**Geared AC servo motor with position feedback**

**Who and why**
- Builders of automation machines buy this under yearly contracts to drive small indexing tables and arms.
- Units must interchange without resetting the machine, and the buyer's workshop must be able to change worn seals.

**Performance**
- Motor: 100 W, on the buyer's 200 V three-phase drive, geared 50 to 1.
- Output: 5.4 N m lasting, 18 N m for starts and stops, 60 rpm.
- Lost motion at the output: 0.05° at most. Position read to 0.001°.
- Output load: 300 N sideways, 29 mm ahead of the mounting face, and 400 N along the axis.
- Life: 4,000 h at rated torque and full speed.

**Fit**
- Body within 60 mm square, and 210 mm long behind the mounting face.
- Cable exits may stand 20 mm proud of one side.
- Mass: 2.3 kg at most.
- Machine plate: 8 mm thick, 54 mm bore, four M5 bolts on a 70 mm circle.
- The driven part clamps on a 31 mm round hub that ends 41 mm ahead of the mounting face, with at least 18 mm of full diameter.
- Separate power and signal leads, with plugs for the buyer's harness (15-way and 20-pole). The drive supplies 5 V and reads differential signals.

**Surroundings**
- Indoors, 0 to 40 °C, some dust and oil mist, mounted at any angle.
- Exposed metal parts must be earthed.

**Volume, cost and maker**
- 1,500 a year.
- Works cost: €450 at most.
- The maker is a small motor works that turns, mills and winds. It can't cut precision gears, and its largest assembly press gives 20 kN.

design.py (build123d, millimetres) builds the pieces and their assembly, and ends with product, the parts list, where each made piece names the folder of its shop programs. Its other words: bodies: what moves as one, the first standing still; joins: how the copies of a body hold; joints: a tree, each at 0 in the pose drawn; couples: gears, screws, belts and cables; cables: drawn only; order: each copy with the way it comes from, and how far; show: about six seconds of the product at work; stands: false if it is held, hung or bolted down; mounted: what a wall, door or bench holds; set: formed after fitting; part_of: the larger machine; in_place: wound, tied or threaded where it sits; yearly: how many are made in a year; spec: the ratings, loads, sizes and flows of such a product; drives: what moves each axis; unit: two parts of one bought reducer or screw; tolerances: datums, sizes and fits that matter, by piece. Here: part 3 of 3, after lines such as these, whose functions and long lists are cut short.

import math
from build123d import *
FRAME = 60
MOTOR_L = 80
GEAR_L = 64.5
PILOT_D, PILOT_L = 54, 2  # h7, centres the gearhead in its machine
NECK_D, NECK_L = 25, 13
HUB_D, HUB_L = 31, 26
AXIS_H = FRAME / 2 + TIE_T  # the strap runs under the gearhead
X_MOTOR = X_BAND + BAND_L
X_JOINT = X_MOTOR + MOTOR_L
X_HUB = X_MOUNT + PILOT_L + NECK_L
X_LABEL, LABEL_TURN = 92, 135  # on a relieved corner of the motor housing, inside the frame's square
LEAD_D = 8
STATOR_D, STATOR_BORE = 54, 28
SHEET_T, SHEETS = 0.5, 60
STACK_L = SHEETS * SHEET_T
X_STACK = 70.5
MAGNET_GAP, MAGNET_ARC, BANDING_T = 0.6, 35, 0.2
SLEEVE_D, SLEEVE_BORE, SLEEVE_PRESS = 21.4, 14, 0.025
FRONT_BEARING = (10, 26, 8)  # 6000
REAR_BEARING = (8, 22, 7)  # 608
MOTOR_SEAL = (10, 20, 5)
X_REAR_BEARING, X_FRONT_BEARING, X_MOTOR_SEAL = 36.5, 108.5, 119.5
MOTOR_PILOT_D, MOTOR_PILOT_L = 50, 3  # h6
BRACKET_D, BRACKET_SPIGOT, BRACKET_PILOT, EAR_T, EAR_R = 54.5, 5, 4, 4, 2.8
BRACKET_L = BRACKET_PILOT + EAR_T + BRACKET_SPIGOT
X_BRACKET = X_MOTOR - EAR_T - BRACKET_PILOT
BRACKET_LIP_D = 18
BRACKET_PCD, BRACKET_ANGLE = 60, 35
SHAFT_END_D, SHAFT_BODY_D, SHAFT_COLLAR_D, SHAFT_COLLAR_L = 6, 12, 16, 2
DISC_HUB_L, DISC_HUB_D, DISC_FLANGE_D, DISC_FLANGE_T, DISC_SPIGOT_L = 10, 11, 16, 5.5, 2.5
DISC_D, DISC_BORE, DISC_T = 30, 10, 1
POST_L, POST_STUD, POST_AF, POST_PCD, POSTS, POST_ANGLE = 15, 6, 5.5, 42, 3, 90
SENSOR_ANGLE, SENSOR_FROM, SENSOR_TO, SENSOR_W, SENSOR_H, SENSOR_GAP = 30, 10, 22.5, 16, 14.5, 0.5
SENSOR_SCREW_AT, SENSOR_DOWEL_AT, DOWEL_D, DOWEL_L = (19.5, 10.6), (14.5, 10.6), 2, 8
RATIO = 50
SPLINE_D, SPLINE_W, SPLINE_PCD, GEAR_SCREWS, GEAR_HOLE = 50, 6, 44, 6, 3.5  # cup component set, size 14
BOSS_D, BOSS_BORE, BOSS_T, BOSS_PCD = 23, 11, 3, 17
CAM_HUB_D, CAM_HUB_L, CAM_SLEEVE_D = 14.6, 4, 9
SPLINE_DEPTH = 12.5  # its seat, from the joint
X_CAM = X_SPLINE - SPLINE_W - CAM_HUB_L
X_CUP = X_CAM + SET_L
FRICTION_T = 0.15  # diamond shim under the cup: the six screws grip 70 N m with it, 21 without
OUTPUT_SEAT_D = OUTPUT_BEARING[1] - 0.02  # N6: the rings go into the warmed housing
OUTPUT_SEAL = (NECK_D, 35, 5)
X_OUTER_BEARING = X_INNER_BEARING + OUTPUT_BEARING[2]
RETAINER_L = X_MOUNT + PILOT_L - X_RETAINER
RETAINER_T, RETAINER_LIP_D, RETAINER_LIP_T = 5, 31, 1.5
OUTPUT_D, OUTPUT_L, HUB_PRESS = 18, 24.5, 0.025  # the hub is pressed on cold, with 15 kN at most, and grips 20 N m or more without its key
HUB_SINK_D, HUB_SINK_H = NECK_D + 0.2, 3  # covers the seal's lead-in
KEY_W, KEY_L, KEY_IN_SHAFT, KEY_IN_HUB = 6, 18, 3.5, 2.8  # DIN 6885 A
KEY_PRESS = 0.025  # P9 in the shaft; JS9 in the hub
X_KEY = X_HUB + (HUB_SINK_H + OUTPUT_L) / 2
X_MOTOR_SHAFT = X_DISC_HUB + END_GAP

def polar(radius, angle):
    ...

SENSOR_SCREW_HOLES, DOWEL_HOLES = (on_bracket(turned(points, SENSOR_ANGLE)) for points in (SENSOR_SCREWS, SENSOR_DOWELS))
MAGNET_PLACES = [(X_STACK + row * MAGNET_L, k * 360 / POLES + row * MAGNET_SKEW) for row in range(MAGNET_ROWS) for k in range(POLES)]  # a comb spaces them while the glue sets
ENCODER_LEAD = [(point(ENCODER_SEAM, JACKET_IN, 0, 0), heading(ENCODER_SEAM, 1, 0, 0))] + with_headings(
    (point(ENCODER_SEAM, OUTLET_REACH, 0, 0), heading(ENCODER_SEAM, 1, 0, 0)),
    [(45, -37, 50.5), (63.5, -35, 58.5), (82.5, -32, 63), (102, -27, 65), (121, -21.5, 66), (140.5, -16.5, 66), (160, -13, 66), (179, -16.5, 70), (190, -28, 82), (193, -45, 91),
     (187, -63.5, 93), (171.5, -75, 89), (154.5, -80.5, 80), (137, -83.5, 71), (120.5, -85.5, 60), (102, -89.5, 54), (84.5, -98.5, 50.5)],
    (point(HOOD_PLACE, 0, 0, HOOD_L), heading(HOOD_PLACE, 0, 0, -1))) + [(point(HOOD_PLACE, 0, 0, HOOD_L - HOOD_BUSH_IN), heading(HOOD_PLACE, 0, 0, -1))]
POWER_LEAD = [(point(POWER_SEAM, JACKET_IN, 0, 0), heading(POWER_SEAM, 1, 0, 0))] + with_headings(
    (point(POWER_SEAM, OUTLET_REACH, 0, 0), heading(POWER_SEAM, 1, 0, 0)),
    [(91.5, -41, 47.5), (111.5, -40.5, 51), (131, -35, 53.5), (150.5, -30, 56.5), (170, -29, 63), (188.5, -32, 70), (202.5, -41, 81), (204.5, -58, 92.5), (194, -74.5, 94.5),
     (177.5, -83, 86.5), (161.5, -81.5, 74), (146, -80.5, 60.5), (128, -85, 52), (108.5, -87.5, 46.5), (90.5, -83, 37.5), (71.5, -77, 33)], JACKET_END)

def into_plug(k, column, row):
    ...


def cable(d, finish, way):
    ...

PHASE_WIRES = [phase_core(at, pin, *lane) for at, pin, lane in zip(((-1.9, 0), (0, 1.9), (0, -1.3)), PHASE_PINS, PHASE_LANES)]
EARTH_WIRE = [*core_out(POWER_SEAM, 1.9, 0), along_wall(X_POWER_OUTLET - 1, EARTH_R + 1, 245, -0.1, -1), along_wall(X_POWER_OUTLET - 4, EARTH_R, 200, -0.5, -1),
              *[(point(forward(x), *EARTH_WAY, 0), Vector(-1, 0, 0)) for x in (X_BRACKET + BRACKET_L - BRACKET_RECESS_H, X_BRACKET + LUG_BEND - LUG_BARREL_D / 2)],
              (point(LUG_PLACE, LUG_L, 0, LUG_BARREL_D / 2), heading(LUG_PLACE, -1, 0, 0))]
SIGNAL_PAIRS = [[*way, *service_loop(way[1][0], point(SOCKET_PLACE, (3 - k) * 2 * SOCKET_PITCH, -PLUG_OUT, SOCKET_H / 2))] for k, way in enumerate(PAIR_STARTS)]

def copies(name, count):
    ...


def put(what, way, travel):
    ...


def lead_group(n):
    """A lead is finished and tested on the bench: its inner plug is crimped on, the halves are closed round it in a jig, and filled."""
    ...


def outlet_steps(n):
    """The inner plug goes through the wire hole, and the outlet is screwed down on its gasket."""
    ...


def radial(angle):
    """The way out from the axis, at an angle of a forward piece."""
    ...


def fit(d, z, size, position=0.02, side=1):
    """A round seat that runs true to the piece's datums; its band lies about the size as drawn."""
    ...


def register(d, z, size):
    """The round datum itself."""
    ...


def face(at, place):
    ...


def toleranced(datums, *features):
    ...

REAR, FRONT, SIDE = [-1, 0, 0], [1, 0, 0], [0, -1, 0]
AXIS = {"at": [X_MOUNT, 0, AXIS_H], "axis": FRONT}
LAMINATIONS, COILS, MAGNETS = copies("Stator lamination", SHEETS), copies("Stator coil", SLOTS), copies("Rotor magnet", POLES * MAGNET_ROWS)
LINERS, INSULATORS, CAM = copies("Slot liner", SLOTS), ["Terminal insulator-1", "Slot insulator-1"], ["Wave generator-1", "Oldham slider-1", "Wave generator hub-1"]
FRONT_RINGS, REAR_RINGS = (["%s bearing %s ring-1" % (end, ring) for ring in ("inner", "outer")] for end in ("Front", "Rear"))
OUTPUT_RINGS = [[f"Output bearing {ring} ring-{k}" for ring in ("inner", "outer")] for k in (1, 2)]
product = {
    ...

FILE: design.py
    "joins": [
        # The sheets are baked together by their bonding varnish, and the stack is set in the housing with hot-cured epoxy.
        *[[a, b, "glue"] for a, b in zip(LAMINATIONS, LAMINATIONS[1:])],
        *[[sheet, "Motor housing-1", "glue"] for sheet in LAMINATIONS],
        [INSULATORS[0], LAMINATIONS[0], "glue"], [INSULATORS[1], LAMINATIONS[-1], "glue"],  # pegged on, and held by the coils and their varnish
        *[[coil, insulator, "tie"] for coil in COILS for insulator in INSULATORS],  # wound round both
        *[[coil, liner, "glue"] for coil, liner in zip(COILS, LINERS)],  # by the varnish
        [INSULATORS[0], "Winding board-1", "stake"], ["Phase header-1", "Winding board-1", "solder"],
        *[[coil, "Winding board-1", "solder"] for coil in COILS],
        ["Rotor sleeve-1", "Motor shaft-1", "press"],
        *[[magnet, "Rotor sleeve-1", "glue"] for magnet in MAGNETS],
        *[["Rotor banding-1", magnet, "glue"] for magnet in MAGNETS],
        [FRONT_RINGS[0], "Motor shaft-1", "press"], [REAR_RINGS[0], "Motor shaft-1", "press"],
        ["Bearing circlip-1", "Rear bracket-1", "snap"],
        ["Motor shaft seal-1", "Motor housing-1", "press"], ["Output shaft seal-1", "Bearing retainer-1", "press"],
        *[[inner, "Output shaft-1", "press"] for inner, _ in OUTPUT_RINGS],
        *[[outer, "Gear housing-1", "press"] for _, outer in OUTPUT_RINGS],
        ["Bearing nut-1", "Output shaft-1", "glue"],  # its thread lock
        ["Output hub-1", "Output shaft-1", "press"],
        *[[dowel, "Rear bracket-1", "press"] for dowel in copies("Sensor dowel", 2)],
        *[[f"Outlet potting-{k // 2 + 1}", half, "glue"] for k, half in enumerate(copies("Outlet half", 4))],
        ["Encoder disc-1", "Encoder disc hub-1", "glue"],
        ["Optical sensor-1", "Encoder board-1", "solder"], ["Board socket-1", "Encoder board-1", "solder"],
        *[[driver, "Encoder board-1", "solder"] for driver in copies("Line driver", 2)],
        ["Body cable tie-1", "Gear housing-1", "tie"],  # round the gearhead and both leads
        ["Load label-1", "Motor housing-1", "glue"],
    ],
    "joints": [
        {"name": "output", "type": "hinge", "on": "frame", "moves": "output", **AXIS},
        {"name": "rotor", "type": "hinge", "on": "frame", "moves": "rotor", **AXIS},
    ],
    "couples": [{"follows": "rotor", "drive": "output", "ratio": -RATIO, "between": ["Wave generator-1", "Flexspline-1"], "unit": True}],
    # The torques are the gear's ratings and the speed is 3000 motor rpm; the motor itself gives 0.32 N m rated and 0.95 peak, at 0.39 N m an ampere.
    # At rated torque the cam's bearing lasts 7000 h at 2000 rpm, and 4700 h at 3000.
    "drives": [{"joint": "output", "by": [LAMINATIONS[SHEETS // 4], MAGNETS[0]], "rated": 5.4, "peak": 18, "speed": 360, "brake": False}],
    # Supplies, all from the host's servo drive, which also holds the fuse, the overload trip and the stop circuit:
    #   motor: three phases from a 200 V drive; power plug, power lead (4 x 0.5 mm2), cores U, V, W, phase plug, winding board, twelve coils in star
    #     the winding (6 ohm a phase) bears 0.8 A, and 2.4 A for seconds, but the gear sets the drive's limits:
    #     its overload trip to 0.5 A lasting (5.4 N m), and its current limit to 1.35 A (18 N m) for starts and stops; both allow for warm magnets and the motor's own drag
    #   earth: power plug, green core, lug on the bare rear bracket
    #   encoder: 5 V, 0.4 A at most; encoder plug, encoder lead (7 twisted pairs), board plug, encoder board, optical sensor; A, B, Z, U, V, W return through two line drivers as RS-422 pairs
    #   no brake and no fan
    # Each core runs unbroken from end to end, but is drawn only where it is out of its jacket, and a twisted pair as one strand
    "cables": [
        cable(LEAD_D, "#26262a plastic", ENCODER_LEAD),
        cable(LEAD_D, "#26262a plastic", POWER_LEAD),
        *[cable(1.4, colour, way) for colour, way in zip(("red plastic", "white plastic", "black plastic"), PHASE_WIRES)],
        cable(1.4, "#58c030 plastic", EARTH_WIRE),
        *[cable(1.3, colour + " plastic", way) for colour, way in zip(("red", "blue", "yellow", "white", "brown", "orange", "grey"), SIGNAL_PAIRS)],
        cable(2.4, "#58c030 plastic", into_plug(0, -2, 0)),  # at the plug the earth wears a green sleeve and the phases black ones
        *[cable(1.4, "black plastic", into_plug(k + 1, *cavity)) for k, cavity in enumerate(((-1, 0), (0, 0), (0, 1)))],
    ],
    # Curing, varnishing, greasing, wiring and aligning the disc with the poles are no steps of their own here
    "order": [
        lead_group(1), lead_group(2),
        {"group": "winding board", "steps": [{"put": ["Winding board-1"]}, put("Phase header-1", REAR, 10)]},
        {"group": "stator", "steps": [
            {"put": [LAMINATIONS[0]]},
            *[put(sheet, FRONT, 10) for sheet in LAMINATIONS[1:]],
            put(LINERS, FRONT, 40), put(INSULATORS[0], REAR, 10), put(INSULATORS[1], FRONT, 10),
            {"put": COILS, "in_place": "wound"},
            put("@winding board", REAR, 10)]},
        {"group": "rotor", "steps": [
            {"put": ["Motor shaft-1"]},
            put("Rotor sleeve-1", REAR, 75),
            *[put(magnet, radial(turn + MAGNET_ARC / 2), 15) for magnet, (_, turn) in zip(MAGNETS, MAGNET_PLACES)],
            {"put": ["Rotor banding-1"], "in_place": "wound"},
            put(FRONT_RINGS, FRONT, 35)]},
        {"group": "bracket", "steps": [{"put": ["Rear bracket-1"]}, put(REAR_RINGS, FRONT, 15), put("Bearing circlip-1", FRONT, 10)]},
        {"group": "disc", "steps": [{"put": ["Encoder disc hub-1"]}, put("Encoder disc-1", REAR, 10)]},
        {"group": "board", "steps": [{"put": ["Encoder board-1"]}, put("Board socket-1", REAR, 10), put(copies("Line driver", 2), FRONT, 10)]},
        {"group": "band", "steps": [{"put": ["Band-1"]}, put("Band gasket-1", REAR, 10), put("Band gasket-2", FRONT, 10)]},
        {"group": "output shaft", "steps": [{"put": ["Output shaft-1"]}, put(OUTPUT_RINGS[1], REAR, 35), put(OUTPUT_RINGS[0], REAR, 25), put("Bearing nut-1", REAR, 15)]},
        {"group": "retainer", "steps": [{"put": ["Bearing retainer-1"]}, put("Output shaft seal-1", REAR, 15), put("Retainer O-ring-1", REAR, 10)]},
        {"group": "cover", "steps": [{"put": ["Encoder cover-1"]}, *outlet_steps(1)]},
        {"group": "gearhead", "steps": [
            {"put": ["Gear housing-1"]},
            put("@output shaft", FRONT, 45), put("Bearing shim-1", FRONT, 55), put("@retainer", FRONT, 55), put(copies("Retainer screw", 4), FRONT, 20),
            # The hub is pressed on while the housing is open at the rear: a tube anvil bears on the cup's seat, so the bearings carry none of the force.
            put("Parallel key-1", [0, 1, 0], 15), put("Output hub-1", FRONT, 30), put("Key set screw-1", [0, 1, 0], 10),
            put("Friction shim-1", REAR, 40), put("Flexspline-1", REAR, 40), put("Clamp ring-1", REAR, 40), put(copies("Cup screw", GEAR_SCREWS), REAR, 45),
            put("Circular spline-1", REAR, 20), put(copies("Spline screw", GEAR_SCREWS), REAR, 25),
            put("Joint O-ring-1", REAR, 10),
            *[{"put": [f"Mounting bolt-{k + 1}"], "path": [[-27, 0, 0], [20 * v for v in radial(45 + 90 * k)]]} for k in range(4)],
            put(copies("Mounting spring washer", 4), FRONT, 20), put(copies("Mounting nut", 4), FRONT, 20)]},
        {"put": ["Motor housing-1"]},
        put("@stator", REAR, 70), *outlet_steps(2), put("Phase plug-1", REAR, 20),
        put("Wave washer shim-1", REAR, 80), put("Wave washer-1", REAR, 80), put("@rotor", REAR, 100),
        put("@bracket", REAR, 30), put(copies("Bracket screw", 4), REAR, 20),
        put("Earth lug-1", REAR, 10), put("Earth spring washer-1", REAR, 10), put("Earth screw-1", REAR, 14),
        put("@disc", REAR, 15), put("Optical sensor-1", radial(-SENSOR_ANGLE), 20), put(copies("Sensor dowel", 2), REAR, 20), put(copies("Sensor screw", 2), REAR, 20),
        put(copies("Board post", POSTS), REAR, 20), put("Shaft end washer-1", REAR, 10), put("Shaft end screw-1", REAR, 12),
        put("@board", REAR, 10), put(copies("Board screw", POSTS), REAR, 12), put("Disc set screw-1", [0, 1, 0], 30),
        put("@band", REAR, 35), put("Board plug-1", [0, 1, 0], 25), put("@cover", REAR, 45), put(copies("Cover screw seal", 4), REAR, 10), put(copies("Cover screw", 4), REAR, 55),
        put("Motor shaft seal-1", FRONT, 25), put(CAM, FRONT, 15), put("Shaft end washer-2", FRONT, 10), put("Shaft end screw-2", FRONT, 12),
        put("Cam set screw-1", SIDE, 35), put("Cam set screw-2", [0, 0, 1], 35),
        put("@gearhead", FRONT, 25),
        *[{"put": [f"Joint {what}-{k + 1}"], "path": [[-back, 0, 0], [20 * v for v in radial(45 + 90 * k)]]} for k in range(4) for what, back in (("spring washer", 3), ("screw", 18))],
        put("Load label-1", radial(LABEL_TURN), 15),
        put(copies("Snap bushing", 2), [0, 0, 1], 20),
        put("Power plug-1", SIDE, 40), put(["Encoder plug-1", "Encoder plug bush-1", *copies("Encoder plug latch", 2), *copies("Encoder plug screw", 2)], SIDE, 40),
        {"put": ["Body cable tie-1", "Lead cable tie-1"], "in_place": "tied"},
    ],

    "show": [{"move": {"output": 360}, "seconds": 2}, {"move": {"output": 270}, "seconds": 1}, {"move": {"output": 180}, "seconds": 1}, {"move": {"output": 0}, "seconds": 2}],
    "tolerances": {
        "Motor housing": toleranced([(0, FRAME / 2 - 2, MOTOR_L), (MOTOR_PILOT_D / 2, 0, MOTOR_L + 1)], register(MOTOR_PILOT_D, MOTOR_L + 1, [-0.012, 0.005]),
                                    fit(BRACKET_D, 2, "H7"), fit(STATOR_D, X_STACK - X_MOTOR, "H7"), fit(FRONT_BEARING[1], X_FRONT_BEARING - X_MOTOR + 2, "JS6", 0.015),
                                    fit(MOTOR_SEAL[1], X_MOTOR_SEAL - X_MOTOR + 2, "H8")),
        "Gear housing": toleranced([(0, FRAME / 2 - 1, GEAR_L), (OUTPUT_SEAT_D / 2, 0, X_OUTER_BEARING - X_JOINT)], register(OUTPUT_SEAT_D, X_OUTER_BEARING - X_JOINT, "JS6"),
                                   fit(SPLINE_D, SPLINE_DEPTH - 2, "JS6", 0.015), face((0, FRAME / 2 - 1, 0), 0.02), face((0, SPLINE_PCD / 2, SPLINE_DEPTH), 0.02)),
        "Rear bracket": toleranced([(*polar(BRACKET_PCD / 2 + 2, BRACKET_ANGLE), BRACKET_PILOT + EAR_T), (BRACKET_D / 2, 0, BRACKET_L - 2)], register(BRACKET_D, BRACKET_L - 2, "h7"),
                                   fit(REAR_BEARING[1], BRACKET_L / 2, "H6"), face((0, BRACKET_D / 4, 0), 0.03), face((0, BRACKET_LIP_D / 2 + 1, X_REAR_BEARING - X_BRACKET), 0.03),
                                   *[{"at": [x, y, 2], "d": DOWEL_D, "size": "JS7", "position": 0.05} for x, y in DOWEL_HOLES]),
        "Encoder disc hub": toleranced([(DISC_HUB_D / 2 - 1, 0, DISC_HUB_L), (SHAFT_END_D / 2, 0, DISC_HUB_L - 2)], register(SHAFT_END_D, DISC_HUB_L - 2, "H7"),
                                       fit(DISC_BORE, DISC_SPIGOT_L / 2, "js6"), face((DISC_FLANGE_D / 2 - 1, 0, DISC_SPIGOT_L), 0.03)),
        "Bearing retainer": toleranced([(PILOT_D / 2 - 2, 0, RETAINER_L - RETAINER_T), (OUTPUT_SEAT_D / 2, 0, 3.5)], fit(OUTPUT_SEAT_D, 3.5, "js6"),
                                       fit(PILOT_D, RETAINER_L - 1, [-0.01, 0.02]), fit(OUTPUT_SEAL[1], 4, "H8")),
        "Motor shaft": toleranced([(FRONT_BEARING[0] / 2 + 0.5, 0, X_FRONT_BEARING - X_MOTOR_SHAFT), (FRONT_BEARING[0] / 2, 0, X_FRONT_BEARING - X_MOTOR_SHAFT + 2)],
                                  *[fit(d, x - X_MOTOR_SHAFT + 2, "js5", 0.01) for d, x in ((FRONT_BEARING[0], X_FRONT_BEARING), (REAR_BEARING[0], X_REAR_BEARING), (SLEEVE_BORE, X_STACK),
                                                                                            (SHAFT_END_D, X_MOTOR_SHAFT), (SHAFT_END_D, X_CAM + CAM_HUB_L))]),
        "Rotor sleeve": toleranced([(SLEEVE_D / 2 - 1, 0, STACK_L), (SLEEVE_BORE / 2, 0, STACK_L / 2)], fit(SLEEVE_BORE, STACK_L / 2, "H6")),
        "Output shaft": toleranced([(BOSS_D / 2 - 1, 0, FRICTION_T), (NECK_D / 2, 0, X_OUTER_BEARING - X_CUP)], fit(NECK_D, X_OUTER_BEARING - X_CUP, "js5", 0.01),
                                   fit(BOSS_BORE, -1, "js5", 0.01), fit(OUTPUT_D, X_KEY - X_CUP, "js5"),
                                   *[face((side * (KEY_W - KEY_PRESS) / 2, OUTPUT_D / 2 - 2, X_KEY - X_CUP), 0.013) for side in (-1, 1)]),
        "Output hub": toleranced([(0, OUTPUT_D / 2 + 1.5, HUB_SINK_H), (-OUTPUT_D / 2, 0, HUB_L / 2)], fit(OUTPUT_D, HUB_L / 2, "H6", side=-1),
                                 *[face((OUTPUT_D / 2 + 1.5, side * KEY_W / 2, HUB_L - 4), 0.013) for side in (-1, 1)]),
    },
    "stands": False,
    "mounted": ["Gear housing-1"],
    "part_of": "automation machine",
    "spec": {
        "size": [X_HUB + HUB_L, None, None],
        "grams": 2000,
        "volts": 200, "watts": 100,  # the motor's shaft rating; the gear's rated torque at full speed is 34 W
        "mates": [["Gear housing-1", "PCD 70"]],
        "loads": [{"on": "Output hub-1", "newtons": 300, "way": [0, 0, -1], "at": [X_KEY, 0, AXIS_H]},
                  {"on": "Output hub-1", "newtons": 400, "way": REAR, "at": [X_HUB + HUB_L, 0, AXIS_H]},
                  {"joint": "output", "newton_metres": 18}],
    },
}
